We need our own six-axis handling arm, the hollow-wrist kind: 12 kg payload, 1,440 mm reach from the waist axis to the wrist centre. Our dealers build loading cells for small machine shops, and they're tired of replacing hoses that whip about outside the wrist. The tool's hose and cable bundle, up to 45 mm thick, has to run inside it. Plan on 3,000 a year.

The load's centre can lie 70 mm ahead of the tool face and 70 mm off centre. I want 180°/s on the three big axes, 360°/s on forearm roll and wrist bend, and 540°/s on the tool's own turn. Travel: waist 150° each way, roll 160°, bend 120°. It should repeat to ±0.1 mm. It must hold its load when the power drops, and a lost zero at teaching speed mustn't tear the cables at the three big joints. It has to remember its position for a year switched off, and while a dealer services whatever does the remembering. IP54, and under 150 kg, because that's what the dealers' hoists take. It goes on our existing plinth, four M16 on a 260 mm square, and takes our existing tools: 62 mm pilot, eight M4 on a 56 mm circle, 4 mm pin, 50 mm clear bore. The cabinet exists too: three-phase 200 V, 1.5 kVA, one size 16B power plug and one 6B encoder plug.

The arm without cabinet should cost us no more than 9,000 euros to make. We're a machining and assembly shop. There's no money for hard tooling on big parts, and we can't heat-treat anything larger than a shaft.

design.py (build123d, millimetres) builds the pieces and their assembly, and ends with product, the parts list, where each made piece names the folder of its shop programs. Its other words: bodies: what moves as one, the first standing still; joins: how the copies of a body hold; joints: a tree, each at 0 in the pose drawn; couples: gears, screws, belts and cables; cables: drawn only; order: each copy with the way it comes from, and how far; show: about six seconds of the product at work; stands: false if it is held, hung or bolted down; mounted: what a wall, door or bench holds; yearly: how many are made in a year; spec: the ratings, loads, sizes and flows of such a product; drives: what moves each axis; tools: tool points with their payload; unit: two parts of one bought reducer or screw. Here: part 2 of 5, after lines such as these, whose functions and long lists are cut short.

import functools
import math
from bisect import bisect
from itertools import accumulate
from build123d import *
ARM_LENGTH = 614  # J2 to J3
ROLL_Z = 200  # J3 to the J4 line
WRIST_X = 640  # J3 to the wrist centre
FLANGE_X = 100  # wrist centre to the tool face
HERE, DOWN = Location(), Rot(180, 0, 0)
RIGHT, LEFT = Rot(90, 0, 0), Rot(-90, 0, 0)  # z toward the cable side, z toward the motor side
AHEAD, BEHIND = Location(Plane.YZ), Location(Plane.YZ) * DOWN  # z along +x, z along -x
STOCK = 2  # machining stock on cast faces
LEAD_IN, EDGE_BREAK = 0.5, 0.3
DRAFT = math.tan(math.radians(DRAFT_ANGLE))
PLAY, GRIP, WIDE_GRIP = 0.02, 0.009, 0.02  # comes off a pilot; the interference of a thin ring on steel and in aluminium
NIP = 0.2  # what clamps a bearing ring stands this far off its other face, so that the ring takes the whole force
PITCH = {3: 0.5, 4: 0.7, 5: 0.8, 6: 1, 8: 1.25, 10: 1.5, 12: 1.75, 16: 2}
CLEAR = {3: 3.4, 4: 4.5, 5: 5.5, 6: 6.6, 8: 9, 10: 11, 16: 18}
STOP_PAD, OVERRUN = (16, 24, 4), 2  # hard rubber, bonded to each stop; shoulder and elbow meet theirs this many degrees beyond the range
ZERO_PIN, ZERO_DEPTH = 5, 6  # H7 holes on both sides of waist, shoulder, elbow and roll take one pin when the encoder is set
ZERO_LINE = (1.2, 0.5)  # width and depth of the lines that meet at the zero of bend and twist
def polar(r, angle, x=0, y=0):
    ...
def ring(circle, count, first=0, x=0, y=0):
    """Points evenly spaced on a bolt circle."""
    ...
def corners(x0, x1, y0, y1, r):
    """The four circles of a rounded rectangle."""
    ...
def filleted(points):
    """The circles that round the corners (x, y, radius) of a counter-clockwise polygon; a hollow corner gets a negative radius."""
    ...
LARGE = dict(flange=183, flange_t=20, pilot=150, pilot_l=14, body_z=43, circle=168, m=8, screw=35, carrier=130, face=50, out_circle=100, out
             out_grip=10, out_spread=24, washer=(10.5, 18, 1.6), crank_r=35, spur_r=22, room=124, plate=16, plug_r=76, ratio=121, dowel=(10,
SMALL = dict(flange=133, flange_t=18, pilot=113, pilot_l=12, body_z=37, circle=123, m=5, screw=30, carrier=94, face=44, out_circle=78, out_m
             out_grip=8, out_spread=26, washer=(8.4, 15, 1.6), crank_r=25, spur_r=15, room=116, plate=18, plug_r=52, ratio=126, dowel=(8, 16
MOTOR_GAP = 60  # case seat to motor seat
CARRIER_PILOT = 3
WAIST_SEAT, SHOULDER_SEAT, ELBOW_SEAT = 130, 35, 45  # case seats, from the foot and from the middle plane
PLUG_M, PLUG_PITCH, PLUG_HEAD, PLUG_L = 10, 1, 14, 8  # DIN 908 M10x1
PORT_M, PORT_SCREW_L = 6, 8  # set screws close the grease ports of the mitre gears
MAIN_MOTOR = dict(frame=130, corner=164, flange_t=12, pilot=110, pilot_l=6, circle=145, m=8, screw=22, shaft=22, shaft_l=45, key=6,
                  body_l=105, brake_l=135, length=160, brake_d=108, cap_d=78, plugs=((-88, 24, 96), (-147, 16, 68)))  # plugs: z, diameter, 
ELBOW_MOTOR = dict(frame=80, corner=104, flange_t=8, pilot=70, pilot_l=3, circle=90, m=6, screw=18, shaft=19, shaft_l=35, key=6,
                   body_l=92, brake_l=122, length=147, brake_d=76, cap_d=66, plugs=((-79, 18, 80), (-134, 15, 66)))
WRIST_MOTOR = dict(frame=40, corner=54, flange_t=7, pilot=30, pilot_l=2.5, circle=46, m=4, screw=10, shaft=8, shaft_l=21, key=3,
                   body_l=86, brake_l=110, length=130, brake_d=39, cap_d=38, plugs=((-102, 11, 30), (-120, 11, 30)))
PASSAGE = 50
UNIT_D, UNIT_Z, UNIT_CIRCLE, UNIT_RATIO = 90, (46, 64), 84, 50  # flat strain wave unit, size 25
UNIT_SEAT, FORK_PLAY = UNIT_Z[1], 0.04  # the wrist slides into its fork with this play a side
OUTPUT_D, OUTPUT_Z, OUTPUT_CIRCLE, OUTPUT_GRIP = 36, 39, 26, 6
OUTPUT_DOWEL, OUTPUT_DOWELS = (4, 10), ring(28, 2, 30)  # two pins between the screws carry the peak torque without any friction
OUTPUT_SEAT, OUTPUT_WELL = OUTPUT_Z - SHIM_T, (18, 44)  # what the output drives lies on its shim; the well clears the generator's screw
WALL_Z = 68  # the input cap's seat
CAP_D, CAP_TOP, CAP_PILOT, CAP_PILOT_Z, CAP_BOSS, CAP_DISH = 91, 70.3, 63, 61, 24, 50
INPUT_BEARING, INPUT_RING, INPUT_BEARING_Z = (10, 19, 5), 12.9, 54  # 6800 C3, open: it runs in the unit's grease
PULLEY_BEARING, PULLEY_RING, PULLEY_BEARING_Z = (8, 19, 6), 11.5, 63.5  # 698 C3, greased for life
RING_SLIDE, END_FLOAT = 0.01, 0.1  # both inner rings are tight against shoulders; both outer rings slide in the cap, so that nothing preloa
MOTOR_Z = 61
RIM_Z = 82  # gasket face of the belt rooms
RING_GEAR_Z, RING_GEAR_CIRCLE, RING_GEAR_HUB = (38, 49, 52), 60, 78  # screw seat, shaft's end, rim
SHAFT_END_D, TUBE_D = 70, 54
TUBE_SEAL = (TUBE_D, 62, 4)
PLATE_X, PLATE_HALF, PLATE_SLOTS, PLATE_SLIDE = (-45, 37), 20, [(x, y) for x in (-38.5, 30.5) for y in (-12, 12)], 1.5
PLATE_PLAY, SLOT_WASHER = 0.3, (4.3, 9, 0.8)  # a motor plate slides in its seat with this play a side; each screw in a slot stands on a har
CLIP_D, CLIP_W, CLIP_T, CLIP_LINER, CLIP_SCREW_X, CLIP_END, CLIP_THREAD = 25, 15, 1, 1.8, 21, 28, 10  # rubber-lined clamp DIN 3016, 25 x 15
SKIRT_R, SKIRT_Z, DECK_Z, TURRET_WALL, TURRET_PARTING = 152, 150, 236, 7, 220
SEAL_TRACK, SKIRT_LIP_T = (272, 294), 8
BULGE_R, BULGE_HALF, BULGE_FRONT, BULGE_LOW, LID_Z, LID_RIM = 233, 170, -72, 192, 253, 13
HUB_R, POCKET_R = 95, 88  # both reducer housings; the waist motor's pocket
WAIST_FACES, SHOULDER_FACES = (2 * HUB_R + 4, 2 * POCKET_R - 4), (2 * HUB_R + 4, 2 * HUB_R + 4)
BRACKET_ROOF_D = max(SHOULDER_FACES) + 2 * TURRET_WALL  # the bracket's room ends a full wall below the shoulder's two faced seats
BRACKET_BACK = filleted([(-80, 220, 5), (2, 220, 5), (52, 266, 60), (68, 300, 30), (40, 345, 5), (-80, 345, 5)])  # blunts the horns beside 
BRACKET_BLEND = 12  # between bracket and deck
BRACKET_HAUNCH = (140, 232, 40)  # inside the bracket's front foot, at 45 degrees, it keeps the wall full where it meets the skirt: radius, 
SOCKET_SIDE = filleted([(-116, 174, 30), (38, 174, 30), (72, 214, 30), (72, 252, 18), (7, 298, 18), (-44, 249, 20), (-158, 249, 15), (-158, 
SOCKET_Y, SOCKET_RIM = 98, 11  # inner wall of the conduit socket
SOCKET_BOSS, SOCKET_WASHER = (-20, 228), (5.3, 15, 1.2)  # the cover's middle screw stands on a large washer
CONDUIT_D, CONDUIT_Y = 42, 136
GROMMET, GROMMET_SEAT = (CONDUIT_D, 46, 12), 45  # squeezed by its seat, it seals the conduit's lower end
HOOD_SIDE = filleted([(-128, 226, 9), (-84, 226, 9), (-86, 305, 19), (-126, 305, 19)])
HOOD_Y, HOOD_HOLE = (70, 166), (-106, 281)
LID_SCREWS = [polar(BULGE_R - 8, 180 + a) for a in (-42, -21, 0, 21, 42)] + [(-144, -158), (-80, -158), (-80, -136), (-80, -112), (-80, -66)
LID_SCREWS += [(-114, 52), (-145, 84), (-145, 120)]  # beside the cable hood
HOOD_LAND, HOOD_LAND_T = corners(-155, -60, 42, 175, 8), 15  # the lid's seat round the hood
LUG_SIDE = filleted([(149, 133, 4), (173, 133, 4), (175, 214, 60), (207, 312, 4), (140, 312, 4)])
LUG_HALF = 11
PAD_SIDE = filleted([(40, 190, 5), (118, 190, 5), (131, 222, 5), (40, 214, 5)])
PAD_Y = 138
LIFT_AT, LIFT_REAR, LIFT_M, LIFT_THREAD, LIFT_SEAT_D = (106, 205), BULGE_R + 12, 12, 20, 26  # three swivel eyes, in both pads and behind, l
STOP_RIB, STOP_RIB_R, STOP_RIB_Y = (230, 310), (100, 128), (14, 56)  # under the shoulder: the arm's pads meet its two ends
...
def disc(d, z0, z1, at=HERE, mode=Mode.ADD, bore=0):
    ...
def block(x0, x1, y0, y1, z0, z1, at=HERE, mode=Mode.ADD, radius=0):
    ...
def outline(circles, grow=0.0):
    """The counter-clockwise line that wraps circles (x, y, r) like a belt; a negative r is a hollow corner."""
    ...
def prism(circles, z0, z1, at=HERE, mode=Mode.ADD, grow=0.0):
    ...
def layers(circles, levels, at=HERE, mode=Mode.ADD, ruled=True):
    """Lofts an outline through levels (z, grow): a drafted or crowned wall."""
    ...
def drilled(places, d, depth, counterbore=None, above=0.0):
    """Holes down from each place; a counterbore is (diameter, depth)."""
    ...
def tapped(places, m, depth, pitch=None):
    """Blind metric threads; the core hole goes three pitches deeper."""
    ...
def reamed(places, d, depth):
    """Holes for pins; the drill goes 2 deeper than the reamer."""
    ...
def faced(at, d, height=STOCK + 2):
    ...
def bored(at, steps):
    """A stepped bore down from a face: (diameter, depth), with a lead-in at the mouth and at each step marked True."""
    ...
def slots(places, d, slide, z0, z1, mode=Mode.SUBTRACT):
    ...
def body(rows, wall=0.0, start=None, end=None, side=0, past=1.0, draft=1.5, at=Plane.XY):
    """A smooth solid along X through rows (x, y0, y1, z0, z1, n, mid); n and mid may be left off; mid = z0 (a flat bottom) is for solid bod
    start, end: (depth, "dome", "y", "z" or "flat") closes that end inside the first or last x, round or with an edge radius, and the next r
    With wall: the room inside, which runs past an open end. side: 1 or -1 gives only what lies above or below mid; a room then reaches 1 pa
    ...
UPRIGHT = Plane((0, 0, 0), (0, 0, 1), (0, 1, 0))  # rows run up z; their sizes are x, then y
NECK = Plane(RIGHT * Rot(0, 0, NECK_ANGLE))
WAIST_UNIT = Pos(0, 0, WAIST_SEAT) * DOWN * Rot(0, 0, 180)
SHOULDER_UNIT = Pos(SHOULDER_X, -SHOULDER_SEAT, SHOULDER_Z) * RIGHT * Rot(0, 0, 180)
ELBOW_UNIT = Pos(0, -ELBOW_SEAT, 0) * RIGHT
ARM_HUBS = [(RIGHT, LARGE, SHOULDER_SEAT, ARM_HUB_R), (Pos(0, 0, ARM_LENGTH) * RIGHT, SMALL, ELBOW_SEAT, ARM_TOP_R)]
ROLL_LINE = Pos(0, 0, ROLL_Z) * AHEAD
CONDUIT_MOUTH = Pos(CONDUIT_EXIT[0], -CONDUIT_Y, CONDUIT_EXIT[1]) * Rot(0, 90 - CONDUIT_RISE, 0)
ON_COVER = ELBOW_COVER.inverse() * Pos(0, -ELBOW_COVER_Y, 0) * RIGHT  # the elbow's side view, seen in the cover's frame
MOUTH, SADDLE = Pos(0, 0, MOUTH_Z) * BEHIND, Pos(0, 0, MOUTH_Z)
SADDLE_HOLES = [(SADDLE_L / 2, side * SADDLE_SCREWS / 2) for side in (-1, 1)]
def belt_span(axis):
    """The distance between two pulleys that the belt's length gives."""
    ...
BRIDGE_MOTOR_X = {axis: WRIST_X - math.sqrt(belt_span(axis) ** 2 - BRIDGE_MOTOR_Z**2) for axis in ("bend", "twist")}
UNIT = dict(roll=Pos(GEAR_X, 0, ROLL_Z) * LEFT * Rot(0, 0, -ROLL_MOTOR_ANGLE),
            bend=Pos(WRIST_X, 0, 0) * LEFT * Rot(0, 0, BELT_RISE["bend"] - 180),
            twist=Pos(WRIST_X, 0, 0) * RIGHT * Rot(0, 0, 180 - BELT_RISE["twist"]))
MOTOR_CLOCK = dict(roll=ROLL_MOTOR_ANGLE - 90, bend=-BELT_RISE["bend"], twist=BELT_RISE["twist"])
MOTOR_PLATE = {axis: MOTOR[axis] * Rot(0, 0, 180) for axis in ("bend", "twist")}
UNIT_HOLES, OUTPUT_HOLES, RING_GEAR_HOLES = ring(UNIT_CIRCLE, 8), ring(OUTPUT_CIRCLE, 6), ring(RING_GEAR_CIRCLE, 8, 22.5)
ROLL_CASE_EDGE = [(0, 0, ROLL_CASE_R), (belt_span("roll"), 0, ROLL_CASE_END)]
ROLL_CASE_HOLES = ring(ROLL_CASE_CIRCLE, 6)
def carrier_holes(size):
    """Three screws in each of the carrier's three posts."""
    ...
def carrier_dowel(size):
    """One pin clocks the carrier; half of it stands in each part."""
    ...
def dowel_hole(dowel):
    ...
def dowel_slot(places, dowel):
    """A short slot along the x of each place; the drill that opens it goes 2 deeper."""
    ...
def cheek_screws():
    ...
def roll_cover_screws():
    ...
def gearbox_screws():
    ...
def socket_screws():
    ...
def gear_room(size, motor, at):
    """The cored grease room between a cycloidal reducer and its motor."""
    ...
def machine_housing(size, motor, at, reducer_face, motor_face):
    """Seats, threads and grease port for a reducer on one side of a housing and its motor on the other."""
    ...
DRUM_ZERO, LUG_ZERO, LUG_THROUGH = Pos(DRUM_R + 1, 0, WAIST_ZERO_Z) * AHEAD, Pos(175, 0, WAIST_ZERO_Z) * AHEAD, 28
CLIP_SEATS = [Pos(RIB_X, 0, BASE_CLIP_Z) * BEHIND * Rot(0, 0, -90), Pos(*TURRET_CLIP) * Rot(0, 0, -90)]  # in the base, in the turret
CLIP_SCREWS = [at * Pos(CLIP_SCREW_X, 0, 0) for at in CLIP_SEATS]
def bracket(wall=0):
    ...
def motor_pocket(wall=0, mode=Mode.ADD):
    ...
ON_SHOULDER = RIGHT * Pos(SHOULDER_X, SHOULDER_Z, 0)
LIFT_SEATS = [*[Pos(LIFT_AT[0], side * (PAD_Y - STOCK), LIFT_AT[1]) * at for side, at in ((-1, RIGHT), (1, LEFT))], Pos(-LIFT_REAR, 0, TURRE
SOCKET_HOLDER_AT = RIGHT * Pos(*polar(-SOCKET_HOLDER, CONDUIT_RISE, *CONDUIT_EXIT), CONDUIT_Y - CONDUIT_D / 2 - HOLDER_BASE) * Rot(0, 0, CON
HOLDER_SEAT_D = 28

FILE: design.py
@functools.cache
def turret_form():
    with BuildPart() as tower:
        add(bracket())
        prism(BRACKET_BACK, -SKIRT_R, SKIRT_R, RIGHT, Mode.SUBTRACT)
        turn([(0, SKIRT_Z), (SKIRT_R - 1.8, SKIRT_Z), (SKIRT_R, TURRET_PARTING), (SKIRT_R - 0.5, DECK_Z, 13), (0, DECK_Z)])
        fillet(tower.edges(Select.NEW).filter_by(GeomType.BSPLINE), BRACKET_BLEND)
    with BuildPart() as turret:
        turn([(0, SKIRT_Z + 6), (SKIRT_R - 6, SKIRT_Z + 6), (BULGE_R - 0.8, BULGE_LOW, 16), (BULGE_R, TURRET_PARTING), (BULGE_R - 0.9, LID_Z + STOCK), (0, LID_Z + STOCK)])
        layers(corners(-BULGE_R - 20, BULGE_FRONT, 3 - BULGE_HALF, BULGE_HALF + 1, 4), [(SKIRT_Z, -1.8), (TURRET_PARTING, 0), (LID_Z + 5, -1)], mode=Mode.INTERSECT)
        add(tower.part)
        disc(2 * HUB_R, WAIST_SEAT - STOCK, SKIRT_Z + 1)
        layers(SOCKET_SIDE, [(SOCKET_Y, 1.9), (BULGE_HALF + STOCK, 0)], RIGHT)
        prism(HOOD_SIDE, -HOOD_Y[1], -HOOD_Y[0], RIGHT)
        for side in (1, -1):
            layers(PAD_SIDE, [(side * 60, 8), (side * PAD_Y, 0)], RIGHT)
        turn([(0, -20), (LIFT_SEAT_D / 2 + 3, -20), (LIFT_SEAT_D / 2, STOCK - 0.5), (0, STOCK)], LIFT_SEATS[2])
        disc(HOLDER_SEAT_D - 4, -20, 0, SOCKET_HOLDER_AT)
        layers(LUG_SIDE, [(-LUG_HALF, -1), (0, 0), (LUG_HALF, -1)], RIGHT)
        turn([(0, -MOTOR_GAP - STOCK), (HUB_R - 1, -MOTOR_GAP - STOCK), (HUB_R, -SHOULDER_SEAT), (HUB_R - 1, STOCK), (0, STOCK)], SHOULDER_UNIT)
        (inner, outer), (root, top) = STOP_RIB_R, STOP_RIB_Y
        turn([(HUB_R - 4, root), (outer - 14, root), (outer, root + 14), (outer, top, 3), (inner, top, 2), (inner, SHOULDER_SEAT - 2), (HUB_R - 4, SHOULDER_SEAT - 2)],
             ON_SHOULDER * Rot(0, 0, STOP_RIB[0]), arc=STOP_RIB[1] - STOP_RIB[0])
        disc(18, *SHOULDER_ZERO_Y, ON_SHOULDER * Pos(*SHOULDER_ZERO))
    return turret.part


@functools.cache
def turret_rooms():
    inner, deck = SKIRT_R - 1 - TURRET_WALL, DECK_Z - TURRET_WALL - 1
    with BuildPart() as tower:
        add(bracket(TURRET_WALL + 1))
        motor_pocket(TURRET_WALL + 1, Mode.SUBTRACT)
        disc(BRACKET_ROOF_D, -MOTOR_GAP - 20, 20, SHOULDER_UNIT, Mode.SUBTRACT)
        r, z, rise = BRACKET_HAUNCH
        turn([(r, z - rise), (r + rise, z - rise), (r + rise, z + rise), (r, z)], mode=Mode.SUBTRACT)
    with BuildPart() as socket:
        prism(SOCKET_SIDE, SOCKET_Y + TURRET_WALL, BULGE_HALF + 8, RIGHT, grow=-SOCKET_RIM)
        prism(corners(SOCKET_BOSS[0] - 7, SOCKET_BOSS[0] + 7, SOCKET_BOSS[1] - 7, 270, 6), BULGE_HALF - 15, BULGE_HALF + 9, RIGHT, Mode.SUBTRACT)
        disc(HOLDER_SEAT_D - 4, -4, STOCK, SOCKET_HOLDER_AT, Mode.SUBTRACT)
        disc(GROMMET_SEAT, -20, 12, CONDUIT_MOUTH)
    with BuildPart() as rooms:
        wall, lip = BULGE_R - TURRET_WALL - 1, BULGE_R - LID_RIM - 1
        turn([(HUB_R + 9, SKIRT_Z + 15), (SKIRT_R - 7, SKIRT_Z + 15), (wall, BULGE_LOW + 7, 10), (wall, LID_Z - 20), (lip, LID_Z - 14), (lip, LID_Z + 8), (HUB_R + 9, LID_Z + 8)])
        prism(filleted([(BULGE_FRONT - LID_RIM - 1, -151, 8), (BULGE_FRONT - LID_RIM - 1, 58, 8), (-140, 58, 8), (-140, 158, 8), (-260, 158, 8), (-260, -151, 8)]),
              SKIRT_Z, LID_Z + 9, mode=Mode.INTERSECT)
        block(-160, -92, 50, 157, BULGE_LOW + 6, LID_Z - 9, radius=8)
        prism(HOOD_LAND, LID_Z - HOOD_LAND_T, LID_Z + 9, mode=Mode.SUBTRACT)
        prism(HOOD_SIDE, TURRET_WALL - HOOD_Y[1], -HOOD_Y[0] - TURRET_WALL, RIGHT, grow=-TURRET_WALL)
        disc(BUSH_HOLE, -HOOD_Y[1] - 5, 5 - HOOD_Y[0], RIGHT * Pos(*HOOD_HOLE))
        turn([(HUB_R - 0.5, SKIRT_Z - 30), (SEAL_TRACK[0] / 2, SKIRT_Z - 30), (SEAL_TRACK[0] / 2, SKIRT_Z + SKIRT_LIP_T), (inner, SKIRT_Z + SKIRT_LIP_T + 5), (inner, deck, 7),
              (HUB_R - 0.5, deck, 5)])
        block(-10, CLIP_END + 1, -CLIP_W / 2 - 2, CLIP_W / 2 + 2, -21, 0, CLIP_SEATS[1], Mode.SUBTRACT, 4)
        disc(2 * LIFT_M, -LIFT_THREAD - 12, 0, LIFT_SEATS[2], Mode.SUBTRACT)
        add(socket.part)
        add(tower.part)
        motor_pocket()
        gear_room(LARGE, MAIN_MOTOR, WAIST_UNIT)
        gear_room(LARGE, MAIN_MOTOR, SHOULDER_UNIT)
    return rooms.part


LID_LAND = filleted([(BULGE_FRONT + 8, -BULGE_HALF - 20, 10), (BULGE_FRONT + 8, HOOD_Y[0] - 3, 10), (-130, HOOD_Y[0] - 3, 0.1), (-130, BULGE_HALF + 25, 10),
                     (-BULGE_R - 25, BULGE_HALF + 25, 10), (-BULGE_R - 25, -BULGE_HALF - 20, 10)])


def make_turret():
    with BuildPart() as turret:
        add(turret_form())
        add(turret_rooms(), mode=Mode.SUBTRACT)
        machine_housing(LARGE, MAIN_MOTOR, WAIST_UNIT, *WAIST_FACES)
        machine_housing(LARGE, MAIN_MOTOR, SHOULDER_UNIT, *SHOULDER_FACES)
        disc(SEAL_TRACK[1], SKIRT_Z - 1, SKIRT_Z + STOCK, mode=Mode.SUBTRACT, bore=SEAL_TRACK[0] - 2)
        tapped(CLIP_SCREWS[1:], 6, CLIP_THREAD)
        prism(LID_LAND, LID_Z, LID_Z + STOCK + 1, mode=Mode.SUBTRACT)
        tapped(spots(HERE, LID_SCREWS, LID_Z), 5, 10)
        prism(SOCKET_SIDE, BULGE_HALF, BULGE_HALF + STOCK + 1, RIGHT, Mode.SUBTRACT, 3)
        tapped(spots(RIGHT, socket_screws(), BULGE_HALF), 5, 9)
        faced(SOCKET_HOLDER_AT, HOLDER_SEAT_D)
        tapped([SOCKET_HOLDER_AT], 5, HOLDER_THREAD)
        for at in LIFT_SEATS:
            faced(at, LIFT_SEAT_D + 2)
        tapped(LIFT_SEATS, LIFT_M, LIFT_THREAD)
        drilled([LUG_ZERO], ZERO_PIN, LUG_THROUGH)
        disc(ZERO_PIN, 0, SHOULDER_SEAT, ON_SHOULDER * Pos(*SHOULDER_ZERO), Mode.SUBTRACT)
    return turret.part


def shroud(size, seat):
    """Rim, floor and carrier seat of a hub of the lower arm, from the middle plane."""
    return seat + size["flange_t"] + 2, seat + size["face"] - CARRIER_PILOT, seat + size["face"]


STOP_LUGS = [RIGHT * Pos(x, z, y) * Rot(0, 0, facing) * Pos(-STOP_PAD[2], 0, 0) for x, z, facing, y, _ in ARM_STOPS]


@functools.cache
def lower_arm_form():
    with BuildPart() as channel:
        layers(CHANNEL_SIDE, [(CHANNEL_FLOOR, -1), (CHANNEL_FLOOR + 60, 0.8)], RIGHT)
        block(-140, 20, *TUNNEL, ARM_PARTING, CHANNEL_FLOOR + 61, RIGHT, Mode.SUBTRACT)
        fillet([edge for edge in channel.edges(Select.NEW) if abs(edge.tangent_at().Y) > 0.9], TUNNEL_CORNER)
    with BuildPart() as arm:
        add(body([(*row, -ARM_PARTING) for row in ARM_ROWS], end=(69, "z"), at=UPRIGHT))
        add(channel.part, mode=Mode.SUBTRACT)
        fillet(arm.edges().sort_by_distance(WALL_CREST)[0], WALL_ROUND)
        prism(ARM_DIP, -140, -20, AHEAD, Mode.SUBTRACT)
        for at, (*_, y, depth) in zip(STOP_LUGS, ARM_STOPS):
            tip, root = -STOP_PAD[0] / 2 - 2, ARM_PARTING - y
            layers(corners(-depth, 0, -STOP_LUG_HALF, STOP_LUG_HALF, 4), [(tip, tip * DRAFT), (root, root * DRAFT), (root + 3, root * DRAFT - 3)], at)
        for x, z, r, y0, y1 in ARM_LUGS:
            turn([(0, y0), (r - (ARM_PARTING - y0) * DRAFT, y0, 3), (r, ARM_PARTING), (r - (y1 - ARM_PARTING) * DRAFT, y1, 3), (0, y1)], Pos(x, 0, z) * RIGHT)
        layers(corners(GATE_PAD[0] - STOCK, GATE_PAD[0] + 8, *GATE_PAD[1:], 2), [(ARM_PARTING - 8, -0.3), (ARM_PARTING, 0), (ARM_PARTING + 8, -0.3)], RIGHT)
        for at, size, seat, radius in ARM_HUBS:
            lip, floor, face = shroud(size, seat)
            dish, sunk = HUB_DISH[0], ARM_FLOOR - HUB_DISH[1]
            crown = ([(radius - 0.3, ARM_FLOOR, 7), (dish + 2, ARM_FLOOR), (dish, sunk), (0, sunk)] if size is LARGE
                     else [(radius - 0.1, ARM_PARTING + 2), (radius - 20, ARM_PARTING + 3), (radius - 26, ARM_FLOOR), (0, ARM_FLOOR)])
            turn([(0, lip), (radius - (ARM_PARTING - lip) * DRAFT, lip), (radius, ARM_PARTING), *crown], at)
            inside = size["flange"] / 2
            pocket, bottom = GREASE_POCKET[0] / 2, face + GREASE_POCKET[1]
            turn([(0, lip - 12), (inside + 1.2, lip - 12), (inside, floor - STOCK, 4), (pocket + 1, floor - STOCK), (pocket, bottom, 3), (0, bottom)], at, Mode.SUBTRACT)
    return arm.part


CLAMP_SEATS = spots(RIGHT, ARM_CLAMPS, TUNNEL_Y - CONDUIT_D / 2)
CLAMP_SEAT = corners(-CLAMP_HALF - 0.5, CLAMP_HALF + 0.5, -HOLDER_W / 2 - 3, HOLDER_W / 2 + 3, 7)
CLAMP_SCREWS = [screw for at in CLAMP_SEATS for screw in spots(at, CLAMP_HOLES)]
SHOULDER_PIN = RIGHT * Pos(*ARM_LUGS[0][:2], ARM_LUGS[0][3]) * DOWN
ELBOW_PIN, BRACKET_LUG = (RIGHT * Pos(x, z, y) for x, z, *_, y in ARM_LUGS[1:])
ELBOW_PIN_L = ARM_LUGS[1][4] - ARM_LUGS[1][3] + 1


@functools.cache
def lower_arm_room():
    with BuildPart() as room:
        layers(ARM_ROOM, [(ARM_ROOM_Y[0], -7), (ARM_ROOM_Y[0] + 6, -1), (ARM_PARTING, 0), (ARM_ROOM_Y[1] - 9, -1.5), (ARM_ROOM_Y[1], -8)], RIGHT)
        prism(VAULT, -ARM_LENGTH, 0, DOWN, Mode.INTERSECT)
        for x, z in ARM_COVER_SCREWS:
            inward = math.copysign(1, CHANNEL_X - x)
            prism(corners(*sorted((x + 7 * inward, x - 22 * inward)), z - 7, z + 7, 6), ARM_FACE - 17, ARM_FACE, RIGHT, Mode.SUBTRACT)
        for at, (x, z) in zip(CLAMP_SEATS, ARM_CLAMPS):
            block(-CLAMP_HALF, CLAMP_HALF, -HOLDER_W / 2, HOLDER_W / 2, -16, STOCK, at, Mode.SUBTRACT, 6)
            block(x - TUNNEL_WINDOW[0] / 2, x + TUNNEL_WINDOW[0] / 2, z - TUNNEL_WINDOW[1] / 2, z + TUNNEL_WINDOW[1] / 2, TUNNEL_Y, ARM_FACE + 8, RIGHT, radius=WINDOW_CORNER)
    return room.part


def hub_screw_seat(size, seat):
    return seat + size["face"] + size["out_grip"]


def make_lower_arm():
    with BuildPart() as arm:
        add(lower_arm_form())
        add(lower_arm_room(), mode=Mode.SUBTRACT)
        block(-150, 20, *ARM_LAND, ARM_FACE, ARM_FACE + 5, RIGHT, Mode.SUBTRACT)
        block(GATE_PAD[0] - 5, GATE_PAD[0], GATE_PAD[1] - 5, GATE_PAD[2] + 5, ARM_PARTING - 12, ARM_FACE, RIGHT, Mode.SUBTRACT)
        tapped(spots(RIGHT, ARM_COVER_SCREWS, ARM_FACE), 5, 10)
        for at in CLAMP_SEATS:
            prism(CLAMP_SEAT, 0, STOCK + 1, at, Mode.SUBTRACT)
        tapped(CLAMP_SCREWS, 5, CLAMP_THREAD)
        reamed([SHOULDER_PIN], ZERO_PIN, ZERO_DEPTH)
        reamed([ELBOW_PIN], ZERO_PIN, ELBOW_PIN_L)
        tapped([BRACKET_LUG], BRACKET_M, BRACKET_THREAD)
        for at, size, seat, _ in ARM_HUBS:
            _, floor, face = shroud(size, seat)
            inner, m = at * Pos(0, 0, floor) * DOWN, size["out_m"]
            faced(inner, size["carrier"] + 12)
            bored(inner, [(size["carrier"], CARRIER_PILOT)])
            dowel_slot([pin * DOWN for pin in spots(at, carrier_dowel(size), face)], size["dowel"])
            drilled(spots(at, carrier_holes(size), ARM_FLOOR), CLEAR[m], ARM_FLOOR - face + 1, (size["washer"][1] + 0.5, ARM_FLOOR - hub_screw_seat(size, seat)), 1)
            faced(at * Pos(0, 0, ARM_FLOOR - 4), PLUG_HEAD + 3, 5)
            drilled([at * Pos(0, 0, ARM_FLOOR - 4)], PLUG_M, ARM_FLOOR - face)
    return arm.part


ELBOW_BUSH_AT = Pos(ELBOW_BUSH[0], ELBOW_BUSH[2], ELBOW_BUSH[1]) * LEFT
ROLL_BUSH_AT, BUSH_WAY = Pos(*ROLL_BUSH) * BEHIND, (27, 34)
REAR_FACE, BARREL_FACE = Pos(REAR_X, 0, ROLL_Z) * BEHIND, Pos(BARREL_X, 0, ROLL_Z) * AHEAD
ROLL_PAD = UNIT["roll"] * Pos(0, 0, UNIT_SEAT)
REAR_SLIDE = ROLL_REAR_BEARING[1] + PLAY  # the crossed rollers locate the shaft; the rear bearing's outer ring floats
REAR_BORE = [(REAR_WAY_D, REAR_SEAL_X - REAR_SEAL_SEAT - REAR_SEAL_LEAD - REAR_X), (REAR_SEAL[1], REAR_SEAL_X - REAR_X)]
BARREL_BORE = [(ROLL_BEARING[1], ROLL_BEARING[2]), (ROLL_BEARING[1] - 5, BARREL_X - CHAMBER_X[1] + 1)]
REAR_SEAT = Pos(CHAMBER_X[0] - STOCK, 0, ROLL_Z) * AHEAD
REAR_SEAT_BORE = [(REAR_SLIDE, CHAMBER_X[0] - STOCK - REAR_SEAL_X + 1)]
ROLL_PAD_BORE = [(UNIT_D, UNIT_SEAT - 28)]
REAR_HOLES, ROLL_RETAINER_HOLES = ring(REAR_CIRCLE, 4, 45), ring(ROLL_RETAINER_CIRCLE, 8, 22.5)
ELBOW_FACES = (2 * ELBOW_HUB_R + 2, 2 * ELBOW_HUB_R - 12)
STOP_BOSS_TOP, ZERO_BOSS_TOP = (RIGHT * Pos(x, z, height) for x, z, _, height in ELBOW_STUDS)
JUNCTION = RIGHT * Pos(JUNCTION_AT[0], ROLL_Z, JUNCTION_AT[1])
JUNCTION_PAD, JUNCTION_SCREWS, JUNCTION_THREAD = (8, JUNCTION_HOLES / 2 + 7), [(0, side * JUNCTION_HOLES / 2) for side in (-1, 1)], 8

@functools.cache
def elbow_form():
    with BuildPart() as elbow:
        add(body([(*row, 0) for row in NECK_ROWS], at=NECK))
        block(BARREL_X - 4, 400, -100, 100, 0, 400, mode=Mode.SUBTRACT)
        turn([(0, CHAMBER_X[0] - 22), (GEAR_HOUSING_R, CHAMBER_X[0] - 22), (BARREL_R, CHAMBER_X[0] + CHAMBER_CONE, 12), (BARREL_R, BARREL_X + STOCK), (0, BARREL_X + STOCK)], ROLL_LINE)
        fillet(elbow.edges(Select.NEW), NECK_BLENDS[0])
        turn([(0, -MOTOR_GAP - STOCK), (ELBOW_HUB_R - 0.5, -MOTOR_GAP - STOCK, 4), (ELBOW_HUB_R, -ELBOW_SEAT), (ELBOW_HUB_R - 1.2, STOCK), (0, STOCK)], ELBOW_UNIT)
        fillet(elbow.edges(Select.NEW), NECK_BLENDS[1])
        layers(GEARBOX_SIDE, [(-GEARBOX_BACK, -19), (2 - GEARBOX_BACK, -11), (7 - GEARBOX_BACK, -4), (16 - GEARBOX_BACK, 0.8), (0, 1.9), (GEARBOX_FACE + STOCK, 0)], RIGHT)
        disc(2 * REAR_R, -20, STOCK, REAR_FACE)
        turn([(0, 0), (ROLL_PAD_R + 1.7, 0), (ROLL_PAD_R, UNIT_SEAT + STOCK), (0, UNIT_SEAT + STOCK)], UNIT["roll"])
        turn([(0, -ELBOW_BUSH[2] + 14), (BUSH_HOLE / 2 + 7, -ELBOW_BUSH[2] + 14), (BUSH_HOLE / 2 + 6, 0, 2), (0, 0)], ELBOW_BUSH_AT)
        disc(32, -22, 0, ROLL_BUSH_AT)
        for x, z, r, height in ELBOW_STUDS:
            turn([(0, -6), (r - 0.2, -6, 3), (r, 0), (r - height * DRAFT, height, 3), (0, height)], Pos(x, 0, z) * RIGHT)
        layers(NECK_PAD, [(10, 2), (NECK_PAD_Y - 2, 0), (NECK_PAD_Y, -2)], RIGHT)
        prism(GEARBOX_EAR, GEARBOX_FACE - 18, GEARBOX_FACE + STOCK, RIGHT)
    return elbow.part


@functools.cache
def elbow_rooms():
    with BuildPart() as rooms:
        layers(GEARBOX_SIDE, [(7 - GEARBOX_BACK, -22), (12 - GEARBOX_BACK, -11), (20 - GEARBOX_BACK, -6), (0, -5), (GEARBOX_FACE - 19, -6.5), (GEARBOX_FACE - 14, -GEARBOX_RIM),
                              (GEARBOX_FACE + 8, -GEARBOX_RIM)], RIGHT)
        add(body([(*row, 0) for row in [(84, -70, 13, -20, 43, 4), *NECK_ROWS[2:5], (242, -67, 21, -53, 56, 2.8)]], NECK_WALL, (10, "flat"), (10, "flat"), at=NECK))
        turn([(0, CHAMBER_X[0] - 1), (CHAMBER_R - 7, CHAMBER_X[0] - 1), (CHAMBER_R, CHAMBER_X[0] + CHAMBER_CONE), (CHAMBER_R, CHAMBER_X[1]), (0, CHAMBER_X[1])], ROLL_LINE)
        disc(2 * GEAR_HOUSING_R, REAR_X - 10, CHAMBER_X[0], ROLL_LINE, Mode.SUBTRACT)
        disc(TRACK_D + 2 * TRACK_WALL, CHAMBER_X[0] + CHAMBER_CONE, BARREL_X, ROLL_LINE, Mode.SUBTRACT, 2 * CHAMBER_R)
        block(-JUNCTION_PAD[0], JUNCTION_PAD[0], -JUNCTION_PAD[1], JUNCTION_PAD[1], -20, STOCK, JUNCTION, Mode.SUBTRACT, 5)
        disc(2 * GEAR_HOUSING_R - 1, 6, UNIT_Z[1], UNIT["roll"], Mode.SUBTRACT)
        disc(2 * ROLL_PAD_R - 2, UNIT_Z[1] - 17, UNIT_Z[1], UNIT["roll"], Mode.SUBTRACT)
        disc(UNIT_D - 2 * STOCK, REAR_X - 8, CHAMBER_X[0] + 1, ROLL_LINE)
        disc(BARREL_BORE[1][0] - 2 * STOCK, CHAMBER_X[1] - 1, BARREL_X + 8, ROLL_LINE)
        disc(UNIT_D - 2 * STOCK - 1, 20, UNIT_Z[1] + 8, UNIT["roll"])
        gear_room(SMALL, ELBOW_MOTOR, ELBOW_UNIT)
    return rooms.part


def make_elbow():
    with BuildPart() as elbow:
        add(elbow_form())
        add(elbow_rooms(), mode=Mode.SUBTRACT)
        machine_housing(SMALL, ELBOW_MOTOR, ELBOW_UNIT, *ELBOW_FACES)
        prism(GEARBOX_SIDE, GEARBOX_FACE, GEARBOX_FACE + STOCK + 1, RIGHT, Mode.SUBTRACT, 20)
        tapped(spots(RIGHT, gearbox_screws(), GEARBOX_FACE), 5, GEARBOX_THREAD)
        faced(BARREL_FACE, 2 * BARREL_R + 4)
        bored(BARREL_FACE, BARREL_BORE)
        tapped(spots(BARREL_FACE, ROLL_RETAINER_HOLES), 4, 9)
        disc(TRACK_D, *TRACK_X, ROLL_LINE, Mode.SUBTRACT)
        reamed([BARREL_FACE * Pos(*ROLL_ZERO), ZERO_BOSS_TOP], ZERO_PIN, ZERO_DEPTH)
        tapped([STOP_BOSS_TOP], BRACKET_M, BRACKET_THREAD)
        faced(JUNCTION, 2 * JUNCTION_PAD[1] + 6)
        tapped(spots(JUNCTION, JUNCTION_SCREWS), 4, JUNCTION_THREAD)
        faced(REAR_SEAT, BARREL_BORE[1][0] - 4, STOCK + 0.5)
        bored(REAR_SEAT, REAR_SEAT_BORE)
        faced(REAR_FACE, 2 * REAR_R + 2)
        bored(REAR_FACE, REAR_BORE)
        turn([(0, 0), (REAR_WAY_D / 2, 0), (REAR_SEAL[1] / 2, -REAR_SEAL_LEAD), (0, -REAR_SEAL_LEAD)], REAR_FACE * Pos(0, 0, -REAR_BORE[0][1]), Mode.SUBTRACT)
        tapped(spots(REAR_FACE, REAR_HOLES), 4, 8)
        faced(ROLL_PAD, 2 * ROLL_PAD_R + 4)
        bored(ROLL_PAD, ROLL_PAD_BORE)
        tapped(spots(ROLL_PAD, ROLL_CASE_HOLES), 4, 10)
        disc(BUSH_HOLE, -BUSH_WAY[0], 1, ELBOW_BUSH_AT, Mode.SUBTRACT)
        drilled([ROLL_BUSH_AT], ROLL_BUSH_HOLE, BUSH_WAY[1], above=1)
    return elbow.part


def dome(levels):
    """The cover's hump through levels (z, grow): its outline draws in from the foot to the crown."""
    between = lambda z: [[a + (b - a) * z / COVER_HEIGHT for a, b in zip(foot, crown)] for foot, crown in zip(COVER_DOME, COVER_CROWN)]
    loft([ON_COVER * Pos(0, 0, z) * Face(outline(between(z), grow)) for z, grow in levels], ruled=True)


SADDLE_END, NECK_END = SADDLE_L + SADDLE_GAP, 66


@functools.cache
def elbow_cover_form():
    with BuildPart() as cover:
        for edge in (GEARBOX_SIDE, GEARBOX_EAR):
            layers(edge, [(-STOCK, 0.2), (COVER_FLANGE - 1.5, 0), (COVER_FLANGE, -1.5)], ON_COVER)
        dome([(1, 0), (COVER_HEIGHT - 12, 0), (COVER_HEIGHT - 6, -1.5), (COVER_HEIGHT - 1.5, -5.5), (COVER_HEIGHT, -11)])
        turn([(0, -NECK_END), (MOUTH_R - 8, -NECK_END), (MOUTH_R, 14 - NECK_END), (MOUTH_R, STOCK), (0, STOCK)], MOUTH)
        block(-STOCK, SADDLE_L, -SADDLE_HALF, SADDLE_HALF, -CRADLE_T, STOCK, SADDLE)
        block(-STOCK, SADDLE_L, -MOUTH_WEB / 2, MOUTH_WEB / 2, -STOCK, MOUTH_Z - MOUTH_R + 3)
        block(-STOCK, SADDLE_END - STOCK, -SADDLE_HALF, SADDLE_HALF, STOCK, MOUTH_R + 1, SADDLE, Mode.SUBTRACT)
    return cover.part


@functools.cache
def elbow_cover_room():
    with BuildPart() as room:
        dome([(-8, -COVER_WALL), (COVER_HEIGHT - 14, -COVER_WALL), (COVER_HEIGHT - 8, -7.5), (COVER_HEIGHT - COVER_WALL, -13)])
        disc(CONDUIT_D - 2, 10 - NECK_END, 8, MOUTH)
    return room.part


MOUTH_BORE = [(GROMMET_SEAT, SLEEVE_L)]
COVER_SEAT = COVER_FLANGE - 1


def make_elbow_cover():
    with BuildPart() as cover:
        add(elbow_cover_form())
        add(elbow_cover_room(), mode=Mode.SUBTRACT)
        block(-20, 240, -140, 140, -STOCK - 1, 0, mode=Mode.SUBTRACT)
        block(-STOCK - 1, 0, -SADDLE_HALF - 1, SADDLE_HALF + 1, -1, COVER_HEIGHT, mode=Mode.SUBTRACT)
        block(-1, SADDLE_END, -SADDLE_HALF - 1, SADDLE_HALF + 1, 0, MOUTH_R + 1, SADDLE, Mode.SUBTRACT)
        bored(MOUTH, MOUTH_BORE)
        tapped(spots(SADDLE, SADDLE_HOLES), 5, SADDLE_THREAD)
        drilled(spots(ON_COVER, gearbox_screws(), COVER_FLANGE), CLEAR[5], COVER_FLANGE + 1, (9.6, COVER_FLANGE - COVER_SEAT), 10)
    return cover.part


def make_saddle():
    with BuildPart() as saddle:
        disc(2 * MOUTH_R, 0, SADDLE_L, AHEAD)
        block(0, SADDLE_L, -SADDLE_HALF, SADDLE_HALF, 0, SADDLE_EAR)
        block(0, SADDLE_L, -SADDLE_HALF, SADDLE_HALF, -MOUTH_R, 0, mode=Mode.SUBTRACT)
        disc(GROMMET_SEAT, 0, SADDLE_L, AHEAD, Mode.SUBTRACT)
        drilled(spots(HERE, SADDLE_HOLES, SADDLE_EAR), CLEAR[5], SADDLE_EAR + 1)
    return saddle.part


ROLL_WELL = Pos(belt_span("roll"), 0, 0)
ROLL_MOTOR_HOLES = [polar(WRIST_MOTOR["circle"] / 2, MOTOR_CLOCK["roll"] + 45 + 90 * k, belt_span("roll")) for k in range(4)]
WELL_FLOOR, ROLL_SLOT = MOTOR_Z + 3.5, 4.8


@functools.cache
def roll_case_form():
    with BuildPart() as case:
        layers(ROLL_CASE_EDGE, [(UNIT_Z[1] + 1, 0.5), (RIM_Z + STOCK, 0)])
        turn([(0, UNIT_SEAT - STOCK), (ROLL_PAD_R, UNIT_SEAT - STOCK), (ROLL_PAD_R + 1, UNIT_Z[1] + 1), (0, UNIT_Z[1] + 1)])
        turn([(0, MOTOR_Z - STOCK), (ROLL_WELL_R + 5, MOTOR_Z - STOCK), (ROLL_WELL_R + 6, UNIT_Z[1] + 1), (0, UNIT_Z[1] + 1)], ROLL_WELL)
        layers(ROLL_CASE_EDGE, [(WALL_Z + STOCK, -CHEEK_RIM - 0.3), (RIM_Z + 5, 0.3 - CHEEK_RIM)], mode=Mode.SUBTRACT)
        turn([(0, UNIT_Z[1] + 2), (ROLL_WELL_R - 0.3, UNIT_Z[1] + 2), (ROLL_WELL_R, WALL_Z + 3), (0, WALL_Z + 3)], ROLL_WELL, Mode.SUBTRACT)
    return case.part


def make_roll_case():
    with BuildPart() as case:
        add(roll_case_form())
        prism(ROLL_CASE_EDGE, RIM_Z, RIM_Z + STOCK + 1, mode=Mode.SUBTRACT, grow=3)
        faced(Pos(0, 0, UNIT_SEAT) * DOWN, 2 * ROLL_PAD_R + 6)
        faced(ROLL_WELL * Pos(0, 0, MOTOR_Z) * DOWN, 2 * ROLL_WELL_R + 16)
        faced(Pos(0, 0, WALL_Z), 2 * (ROLL_CASE_R - CHEEK_RIM - 1))
        faced(ROLL_WELL * Pos(0, 0, WELL_FLOOR), 2 * ROLL_WELL_R - 2, 8)
        bored(Pos(0, 0, WALL_Z), [(CAP_PILOT, 5)])
        drilled(spots(HERE, UNIT_HOLES, WALL_Z), CLEAR[3], 5)
        drilled(spots(HERE, ROLL_CASE_HOLES, WALL_Z), CLEAR[4], 5)
        slots(spots(HERE, ROLL_MOTOR_HOLES), ROLL_SLOT, PLATE_SLIDE, MOTOR_Z - 1, WELL_FLOOR + 1)
        slots([ROLL_WELL], WRIST_MOTOR["pilot"] + 1, PLATE_SLIDE, MOTOR_Z - 1, WELL_FLOOR + 1)
        tapped(spots(HERE, roll_cover_screws(), RIM_Z), 4, 9)
    return case.part


COLLAR_FACE = Pos(COLLAR_X, 0, 0) * BEHIND
COLLAR_BORE = [(ROLL_BEARING[0], SHAFT_NOSE - COLLAR_X), (PASSAGE + 1, ROOT_X - COLLAR_X + 1)]
PLATE_SEAT = corners(BRIDGE_MOTOR_X["twist"] + PLATE_X[0] - 3, BRIDGE_MOTOR_X["bend"] + PLATE_X[1] + 3, *(BRIDGE_MOTOR_Z + side * (PLATE_HALF + 1 + PLATE_PLAY) for side in (-1, 1)), 7)
CHEEK_PAD_R, FORK_GAP = 48, UNIT_SEAT + FORK_PLAY  # the pads' rims slope, and lead the wrist in
COLLAR_SLOT, COLLAR_SLOT_L, COLLAR_ZERO_L = COLLAR_FACE * Pos(0, -LEAD_SLOT_R, 0), 28, 44
COLLAR_DOWEL = COLLAR_FACE * Pos(FORK_DOWEL_AT[0], -FORK_DOWEL_AT[1], COLLAR_X - SHAFT_NOSE) * Rot(0, 0, 90)
COLLAR_ZERO = COLLAR_FACE * Pos(ROLL_ZERO[0], -ROLL_ZERO[1], 0)
FORK_SEATS = spots(AHEAD, FORK_SCREWS, ROOT_X - STOCK)
CHEEK_LINE, CHEEK_LINE_HALF, CHEEK_LINE_DEPTH = Pos(WRIST_X, CHEEK_IN + 3, CHEEK_R + 3) * Rot(0, 0, 90), 6, 2


@functools.cache
def upper_arm_form():
    with BuildPart() as fork:
        turn([(0, COLLAR_X - STOCK), (BARREL_R, COLLAR_X - STOCK), (BARREL_R + 4, 335), (0, 335)], AHEAD)
        prism(COLLAR_CUT, -90, 90, RIGHT, Mode.SUBTRACT)
        crown = [(RIM_Z + STOCK, 0), (RIM_Z - 3, 1.2), (RIM_Z - 14, 2.2)]
        layers(CHEEK_SIDE, [*((-y, grow) for y, grow in crown), (0, 4), *crown[::-1]], RIGHT)
        for side in (1, -1):
            layers(CHEEK_SIDE, [(side * CHEEK_FLOOR, -CHEEK_RIM - 0.2), (side * (RIM_Z + 5), 0.4 - CHEEK_RIM)], RIGHT, Mode.SUBTRACT)
        disc(CAP_D, -WALL_Z - STOCK, WALL_Z + STOCK, Pos(WRIST_X, 0, 0) * RIGHT)
    return fork.part


@functools.cache
def upper_arm_rooms():
    with BuildPart() as rooms:
        block(BRIDGE_END, WRIST_X + 100, -CHEEK_IN, CHEEK_IN, -100, 130, radius=14)
        for at in (RIGHT, LEFT):
            turn([(0, UNIT_SEAT - STOCK), (CHEEK_PAD_R - 3, UNIT_SEAT - STOCK), (CHEEK_PAD_R, CHEEK_IN), (CHEEK_PAD_R, WALL_Z), (0, WALL_Z)], Pos(WRIST_X, 0, 0) * at, Mode.SUBTRACT)
        for side in (1, -1):
            layers(CHEEK_SWELL, [(side * (CHEEK_IN - CHEEK_SWELL_T), -6), (side * (CHEEK_IN - CHEEK_SWELL_T + 1), -2.5), (side * (CHEEK_IN + 1), 1)], RIGHT, Mode.SUBTRACT)
        prism(ARCH, ROOT_X, BRIDGE_END + 20, AHEAD)
        disc(PASSAGE + 1 - 2 * STOCK, COLLAR_X - 8, ROOT_X + 1, AHEAD)
        prism(BRIDGE_ROOM, -BRIDGE_HALF, BRIDGE_HALF, RIGHT)
        for x, head in ((BRIDGE_MOTOR_X["twist"], 1), (BRIDGE_MOTOR_X["bend"], -1)):
            for side, rear in ((head, WINDOW_X[0]), (-head, PLUG_WINDOW_X)):
                prism(corners(x + rear, x + WINDOW_X[1], BRIDGE_MOTOR_Z - WINDOW_HALF, BRIDGE_MOTOR_Z + WINDOW_HALF, 5), *sorted((0, side * (MOTOR_Z + 4))), RIGHT)
        prism(BRIDGE_RECESS, MOTOR_Z + STOCK, RIM_Z + 8, RIGHT)
        prism(BRIDGE_RECESS, -RIM_Z - 8, -MOTOR_Z - STOCK, RIGHT)
    return rooms.part


def make_upper_arm():
    with BuildPart() as fork:
        add(upper_arm_form())
        add(upper_arm_rooms(), mode=Mode.SUBTRACT)
        for side, axis in ((1, "twist"), (-1, "bend")):
            face = lambda points, y: [Pos(x, -side * y, z) * (RIGHT if side > 0 else LEFT) for x, z in points]
            prism(CHEEK_SIDE, *sorted((side * RIM_Z, side * (RIM_Z + STOCK + 1))), RIGHT, Mode.SUBTRACT, 3)
            tapped(face(cheek_screws(), RIM_Z), 4, 9)
            prism(PLATE_SEAT, *sorted((side * MOTOR_Z, side * (MOTOR_Z + STOCK + 1))), RIGHT, Mode.SUBTRACT)
            drilled(spots(MOTOR_PLATE[axis], PLATE_SLOTS), 4, MOTOR_Z - BRIDGE_HALF + 0.5)
            seat = UNIT[axis] * Pos(0, 0, WALL_Z)
            faced(seat, CAP_D + 1)
            bored(seat, [(CAP_PILOT, 8)])
            drilled(spots(seat, UNIT_HOLES), CLEAR[3], 8)
        block(WRIST_X - CHEEK_PAD_R - 2, WRIST_X + CHEEK_PAD_R + 2, -FORK_GAP, FORK_GAP, -60, 60, mode=Mode.SUBTRACT)
        slots([CHEEK_LINE], ZERO_LINE[0], CHEEK_LINE_HALF, -CHEEK_LINE_DEPTH, 1)
        faced(COLLAR_FACE, 2 * BARREL_R + 4)
        bored(COLLAR_FACE, COLLAR_BORE)
        drilled(spots(COLLAR_FACE, [(x, -y) for x, y in FORK_SCREWS]), CLEAR[6], ROOT_X - COLLAR_X + 1)
        for at in FORK_SEATS:
            faced(at, FORK_SEAT_D)
        slots([COLLAR_SLOT], *LEAD_SLOT, -COLLAR_SLOT_L, 0)
        dowel_slot([COLLAR_DOWEL], FORK_DOWEL)
        reamed([COLLAR_ZERO], ZERO_PIN, COLLAR_ZERO_L)
    return fork.part


RING_FACE = Pos(RING_X[1], 0, 0) * AHEAD
NEAR_EAR, FAR_EAR = RIGHT * Pos(0, 0, WRIST_HALF), LEFT * Pos(0, 0, WRIST_HALF)
RING_BORE = [(TWIST_BEARING[1], RING_X[1] - RING_GEAR_Z[2]), (GEAR_ROOM_D, RING_X[1] - GEAR_ROOM_X), (TUBE_SEAL[1], RING_X[1] - GEAR_ROOM_X + TUBE_SEAL[2], True),
             (PASSAGE + 0.5, RING_X[1] - NOSE_X + EAR_ROOT)]
NEAR_BORE = [(EAR_SEAL[1], EAR_SEAL[2]), (EAR_BORE, WRIST_HALF - EAR_BOSS[1]), (EAR_BEARING[1] - WIDE_GRIP, WRIST_HALF - EAR_BEARING_Z, True),
             (EAR_CAP[0], WRIST_HALF - EAR_GAP + 1)]
FAR_BORE = [(EAR_SEAL[1], EAR_SEAL[2]), (EAR_BORE, WRIST_HALF - UNIT_Z[0] + 0.5), (OUTPUT_D, WRIST_HALF - OUTPUT_SEAT, True)]
EAR_LINE, EAR_LINE_HALF, EAR_LINE_L = Pos(0, WRIST_HALF, EAR_R + 1) * LEFT * Rot(0, 0, 90), 1.6, 3
EAR_RECESS = LEFT * Pos(0, 0, OUTPUT_Z - OUTPUT_GRIP) * DOWN
TWIST_RETAINER_HOLES = ring(TWIST_RETAINER_CIRCLE, 8, 22.5)
RING_PORTS, RING_PORT_DEPTH, RING_PORT_THREAD = [at * Pos(RING_PORT_X, 0, RING_R) for at in (HERE, DOWN)], RING_R - GEAR_ROOM_D / 2 + 1, 12


@functools.cache
def wrist_form():
    with BuildPart() as wrist:
        disc(2 * EAR_R, -WRIST_HALF - STOCK, WRIST_HALF + STOCK, RIGHT)
        turn([(0, NOSE_X - 4), (NOSE_R - 3, NOSE_X - 4), (NOSE_R + 4, RING_X[0] - 4), (RING_R - 1, RING_X[0], 4), (RING_R + 1, RING_X[1] + STOCK), (0, RING_X[1] + STOCK)], AHEAD)
        x, r, top = WRIST_LUG
        turn([(0, RING_R - 8), (r + 1, RING_R - 8), (r - 1, top, 3), (0, top)], Pos(x, 0, 0))
    return wrist.part


@functools.cache
def wrist_rooms():
    with BuildPart() as rooms:
        block(-EAR_R - 20, NOSE_X, -EAR_GAP, EAR_GAP, -RING_R, RING_R, radius=EAR_ROOT)
        turn([(0, NOSE_X - 1), (PASSAGE / 2 - STOCK, NOSE_X - 1), (PASSAGE / 2 - STOCK, GEAR_ROOM_X + STOCK), (GEAR_ROOM_D / 2 - STOCK, GEAR_ROOM_X + STOCK),
              (GEAR_ROOM_D / 2 - STOCK, RING_GEAR_Z[2] + STOCK), (TWIST_BEARING[1] / 2 - STOCK, RING_GEAR_Z[2] + STOCK), (TWIST_BEARING[1] / 2 - STOCK, RING_X[1] + 8), (0, RING_X[1] + 8)], AHEAD)
        hole, boss, top = EAR_CAP[0] / 2 - STOCK, EAR_BOSS[0] / 2 + STOCK, EAR_BOSS[1] + STOCK
        turn([(0, EAR_GAP - 1), (hole, EAR_GAP - 1), (hole, top), (boss, top), (boss, EAR_FLOOR + STOCK), (EAR_BORE / 2 - STOCK, EAR_FLOOR + STOCK),
              (EAR_BORE / 2 - STOCK, WRIST_HALF + 8), (0, WRIST_HALF + 8)], RIGHT)
        disc(EAR_BORE - 2 * STOCK, UNIT_Z[0] + STOCK, WRIST_HALF + 8, LEFT)
    return rooms.part


def make_wrist_body():
    with BuildPart() as wrist:
        add(wrist_form())
        add(wrist_rooms(), mode=Mode.SUBTRACT)
        for ear, steps in ((NEAR_EAR, NEAR_BORE), (FAR_EAR, FAR_BORE)):
            faced(ear, 2 * FLANGE_X)
            bored(ear, steps)
        disc(EAR_BORE, EAR_FLOOR, EAR_BOSS[1], RIGHT, Mode.SUBTRACT, EAR_BOSS[0])
        disc(*EAR_GROOVE, RIGHT, Mode.SUBTRACT)
        faced(EAR_RECESS, OUTPUT_D + 2, OUTPUT_Z - OUTPUT_GRIP - EAR_GAP + 1)
        drilled(spots(LEFT, OUTPUT_HOLES, OUTPUT_Z), CLEAR[5], OUTPUT_GRIP + 1)
        drilled(spots(LEFT, OUTPUT_DOWELS, OUTPUT_Z), OUTPUT_DOWEL[0], OUTPUT_GRIP + 1)
        slots([EAR_LINE], ZERO_LINE[0], EAR_LINE_HALF, -EAR_LINE_L, 1)
        faced(RING_FACE, 2 * RING_R + 6)
        bored(RING_FACE, RING_BORE)
        tapped(spots(RING_FACE, TWIST_RETAINER_HOLES), 4, 9)
        drilled(RING_PORTS, PORT_M - PITCH[PORT_M], RING_PORT_DEPTH, (PORT_M, RING_PORT_THREAD))
    return wrist.part


# ---------------------------------------------------------------- turned pieces; a profile is (radius, z), and a third number breaks that corner
def broken(profile):
    """A profile with its marked corners chamfered."""
    points = []
    for before, (r, z, *size), after in zip(profile[-1:] + profile, profile, profile[1:] + profile[:1]):
        for other in (before, after) if size else ():
            reach = size[0] / math.hypot(other[0] - r, other[1] - z)
            points.append((r + (other[0] - r) * reach, z + (other[1] - z) * reach))
        points += [] if size else [(r, z)]
    return points


SHAFT_END, SHAFT_RIM = RING_GEAR_Z[1:]
SHAFT_Z = [x - GEAR_X for x in (CHAMBER_X[1] + 2, BARREL_X - ROLL_BEARING[2], SHAFT_NOSE - NIP)]  # shoulder from and to, nose
LINER_Z = SHAFT_Z[2]
REAR_SHOULDER_Z, REAR_SHOULDER_D, SHAFT_RAMP = SHAFT_RIM + ROLL_REAR_BEARING[2], 76, 14
LINER_BORE = TUBE_D + 0.06
ROLL_SHAFT = broken([(LINER_BORE / 2, SHAFT_END, LEAD_IN), (SHAFT_END_D / 2, SHAFT_END, LEAD_IN), (SHAFT_END_D / 2, REAR_SHOULDER_Z), (REAR_SHOULDER_D / 2, REAR_SHOULDER_Z),
                     (REAR_SHOULDER_D / 2, REAR_SHOULDER_Z + 3), (SHAFT_D / 2, REAR_SHOULDER_Z + 3 + SHAFT_RAMP), (SHAFT_D / 2, SHAFT_Z[0]), (SHAFT_SHOULDER / 2, SHAFT_Z[0], LEAD_IN),
                     (SHAFT_SHOULDER / 2, SHAFT_Z[1]), (ROLL_BEARING[0] / 2, SHAFT_Z[1]), (ROLL_BEARING[0] / 2, SHAFT_Z[2], LEAD_IN), (LINER_COLLAR[0] / 2, SHAFT_Z[2], LEAD_IN),
                     (LINER_COLLAR[0] / 2, LINER_Z - LINER_COLLAR[1]), (LINER_BORE / 2, LINER_Z - LINER_COLLAR[1])])
GEAR_THREAD, FORK_THREAD = 8, 15
SHAFT_SLOT, SHAFT_SLOT_L = Pos(0, LEAD_SLOT_R, SHAFT_Z[2]), SHAFT_Z[2] - SHAFT_Z[0]


def make_roll_shaft():
    with BuildPart() as shaft:
        turn(ROLL_SHAFT)
        tapped([at * DOWN for at in spots(HERE, RING_GEAR_HOLES, SHAFT_END)], 3, GEAR_THREAD)
        tapped(spots(HERE, FORK_SCREWS, SHAFT_Z[2]), 6, FORK_THREAD)
        reamed([Pos(*FORK_DOWEL_AT, SHAFT_Z[2])], *dowel_hole(FORK_DOWEL))
        slots([SHAFT_SLOT], *LEAD_SLOT, -SHAFT_SLOT_L, 0)
    return shaft.part


LINER_L, LINER_PRESS = SHAFT_NOSE - NIP - REAR_X + REAR_CAP_T, LINER_COLLAR[0] + 0.03
LINER = broken([(PASSAGE / 2, -LINER_L, LEAD_IN), (TUBE_D / 2, -LINER_L, 0.8), (TUBE_D / 2, -LINER_COLLAR[1]), (LINER_PRESS / 2, -LINER_COLLAR[1], LEAD_IN), (LINER_PRESS / 2, 0),
                (PASSAGE / 2, 0, LEAD_IN)])


def make_liner():
    with BuildPart() as liner:
        turn(LINER)
        disc(LINER_PRESS + 1, *LINER_GROOVE[1:], mode=Mode.SUBTRACT, bore=LINER_GROOVE[0])
        disc(LINER_PRESS + 1, -LINER_STEP[1], 0, mode=Mode.SUBTRACT, bore=LINER_STEP[0])
    return liner.part


SEAL_RING_L = COLLAR_X - BARREL_X
SEAL_RING = broken([(ROLL_BEARING[0] / 2 + PLAY, 0, LEAD_IN), (SHAFT_SHOULDER / 2, 0), (SHAFT_SHOULDER / 2, 1), (ROLL_SEAL[0] / 2, 3), (ROLL_SEAL[0] / 2, SEAL_RING_L, LEAD_IN),
                    (ROLL_BEARING[0] / 2 + PLAY, SEAL_RING_L, LEAD_IN)])


def make_seal_ring():
    with BuildPart() as sleeve:
        turn(SEAL_RING)
    return sleeve.part


def seal_seat(seal, top):
    """The end of a retainer's profile: a lip seal's bore, and the shoulder that it is pressed against."""
    return [(seal[1] / 2, top, LEAD_IN), (seal[1] / 2, top - seal[2]), (seal[0] / 2 + 0.5, top - seal[2])]


SUNK = (8, 4.4)  # counterbore for M4
ROLL_RETAINER = broken([(ROLL_SEAL[0] / 2 + 0.5, 0), (ROLL_BEARING[1] / 2 - LEAD_IN, 0), (ROLL_BEARING[1] / 2 + LEAD_IN, NIP), (BARREL_R, NIP, LEAD_IN), (BARREL_R, ROLL_RETAINER_T, 1),
                        *seal_seat(ROLL_SEAL, ROLL_RETAINER_T)])

def make_roll_retainer():
    with BuildPart() as retainer:
        turn(ROLL_RETAINER)
        drilled(spots(HERE, ROLL_RETAINER_HOLES, ROLL_RETAINER_T), CLEAR[4], ROLL_RETAINER_T + 1, SUNK)
        drilled([Pos(*ROLL_ZERO, ROLL_RETAINER_T)], CLEAR[ZERO_PIN], ROLL_RETAINER_T + 1)
    return retainer.part


REAR_PILOT, REAR_PORTS = REAR_WAY_D - 2 * PLAY, ring(REAR_PORT_CIRCLE, 2, 90)
REAR_CAP = broken([(TUBE_D / 2 + 0.5, -REAR_SPIGOT), (REAR_PILOT / 2, -REAR_SPIGOT, LEAD_IN), (REAR_PILOT / 2, 0), (REAR_CAP_D / 2, 0), (REAR_CAP_D / 2, REAR_CAP_T, 1),
                   *seal_seat(TUBE_SEAL, REAR_CAP_T)])


def make_rear_cap():
    with BuildPart() as cap:
        turn(REAR_CAP)
        drilled(spots(HERE, REAR_HOLES, REAR_CAP_T), CLEAR[4], REAR_CAP_T + 1)
        drilled(spots(HERE, REAR_PORTS, REAR_CAP_T), PORT_M, REAR_CAP_T + REAR_SPIGOT + 1)
    return cap.part


TWIST_BEARING_END = SHAFT_RIM + TWIST_BEARING[2]
TUBE_END = GEAR_ROOM_X - TUBE_SEAL[2] + 0.5
FLANGE = broken([(PASSAGE / 2, TUBE_END, LEAD_IN), (TUBE_D / 2, TUBE_END, 0.8), (TUBE_D / 2, SHAFT_END), (SHAFT_END_D / 2, SHAFT_END, LEAD_IN), (SHAFT_END_D / 2, TWIST_BEARING_END),
                 (FLANGE_SHOULDER[0] / 2, TWIST_BEARING_END), (FLANGE_SHOULDER[0] / 2, TWIST_BEARING_END + FLANGE_SHOULDER[1], LEAD_IN),
                 (TOOL_PILOT / 2, TWIST_BEARING_END + FLANGE_SHOULDER[1]), (TOOL_PILOT / 2, FLANGE_X, 0.3), (PASSAGE / 2, FLANGE_X, 0.3)])
TOOL_HOLES = ring(TOOL_CIRCLE, 8, 22.5)
FLANGE_LINE, RETAINER_LINE, LINE_HALF = Pos(0, TOOL_CIRCLE / 2, FLANGE_X) * Rot(0, 0, 90), Pos(0, TWIST_SEAL[1] / 2 + 7, TWIST_RETAINER_T) * Rot(0, 0, 90), 4


def make_flange():
    with BuildPart() as flange:
        turn(FLANGE)
        tapped([at * DOWN for at in spots(HERE, RING_GEAR_HOLES, SHAFT_END)], 3, GEAR_THREAD)
        tapped(spots(HERE, TOOL_HOLES, FLANGE_X), 4, TOOL_THREAD)
        reamed([Pos(*TOOL_PIN_AT, FLANGE_X)], *TOOL_PIN)
        slots([FLANGE_LINE], ZERO_LINE[0], LINE_HALF, -ZERO_LINE[1], 1)
    return flange.part


TWIST_SPIGOT, TWIST_RELIEF = RING_X[1] - TWIST_BEARING_END, (88, 8)
TWIST_RETAINER = broken([(TWIST_SEAL[0] / 2 + 0.5, TWIST_RELIEF[1] - TWIST_SPIGOT), (TWIST_RELIEF[0] / 2, TWIST_RELIEF[1] - TWIST_SPIGOT), (TWIST_RELIEF[0] / 2, -TWIST_SPIGOT),
                         (TWIST_BEARING[1] / 2 - PLAY, -TWIST_SPIGOT, LEAD_IN), (TWIST_BEARING[1] / 2 - PLAY, NIP), (TWIST_RETAINER_D / 2, NIP),
                         (TWIST_RETAINER_D / 2, TWIST_RETAINER_T, 1), *seal_seat(TWIST_SEAL, TWIST_RETAINER_T)])


def make_twist_retainer():
    with BuildPart() as retainer:
        turn(TWIST_RETAINER)
        drilled(spots(HERE, TWIST_RETAINER_HOLES, TWIST_RETAINER_T), CLEAR[4], TWIST_RETAINER_T + 1, SUNK)
        slots([RETAINER_LINE], ZERO_LINE[0], LINE_HALF, -ZERO_LINE[1], 1)
    return retainer.part


CAP_RIB_D, CAP_RIB_Z, CAP_FLOOR = 15, INPUT_BEARING_Z + INPUT_BEARING[2] + END_FLOAT, PULLEY_BEARING_Z + PULLEY_BEARING[2]
INPUT_SEAT, PULLEY_SEAT = INPUT_BEARING[1] + RING_SLIDE, PULLEY_BEARING[1] + RING_SLIDE
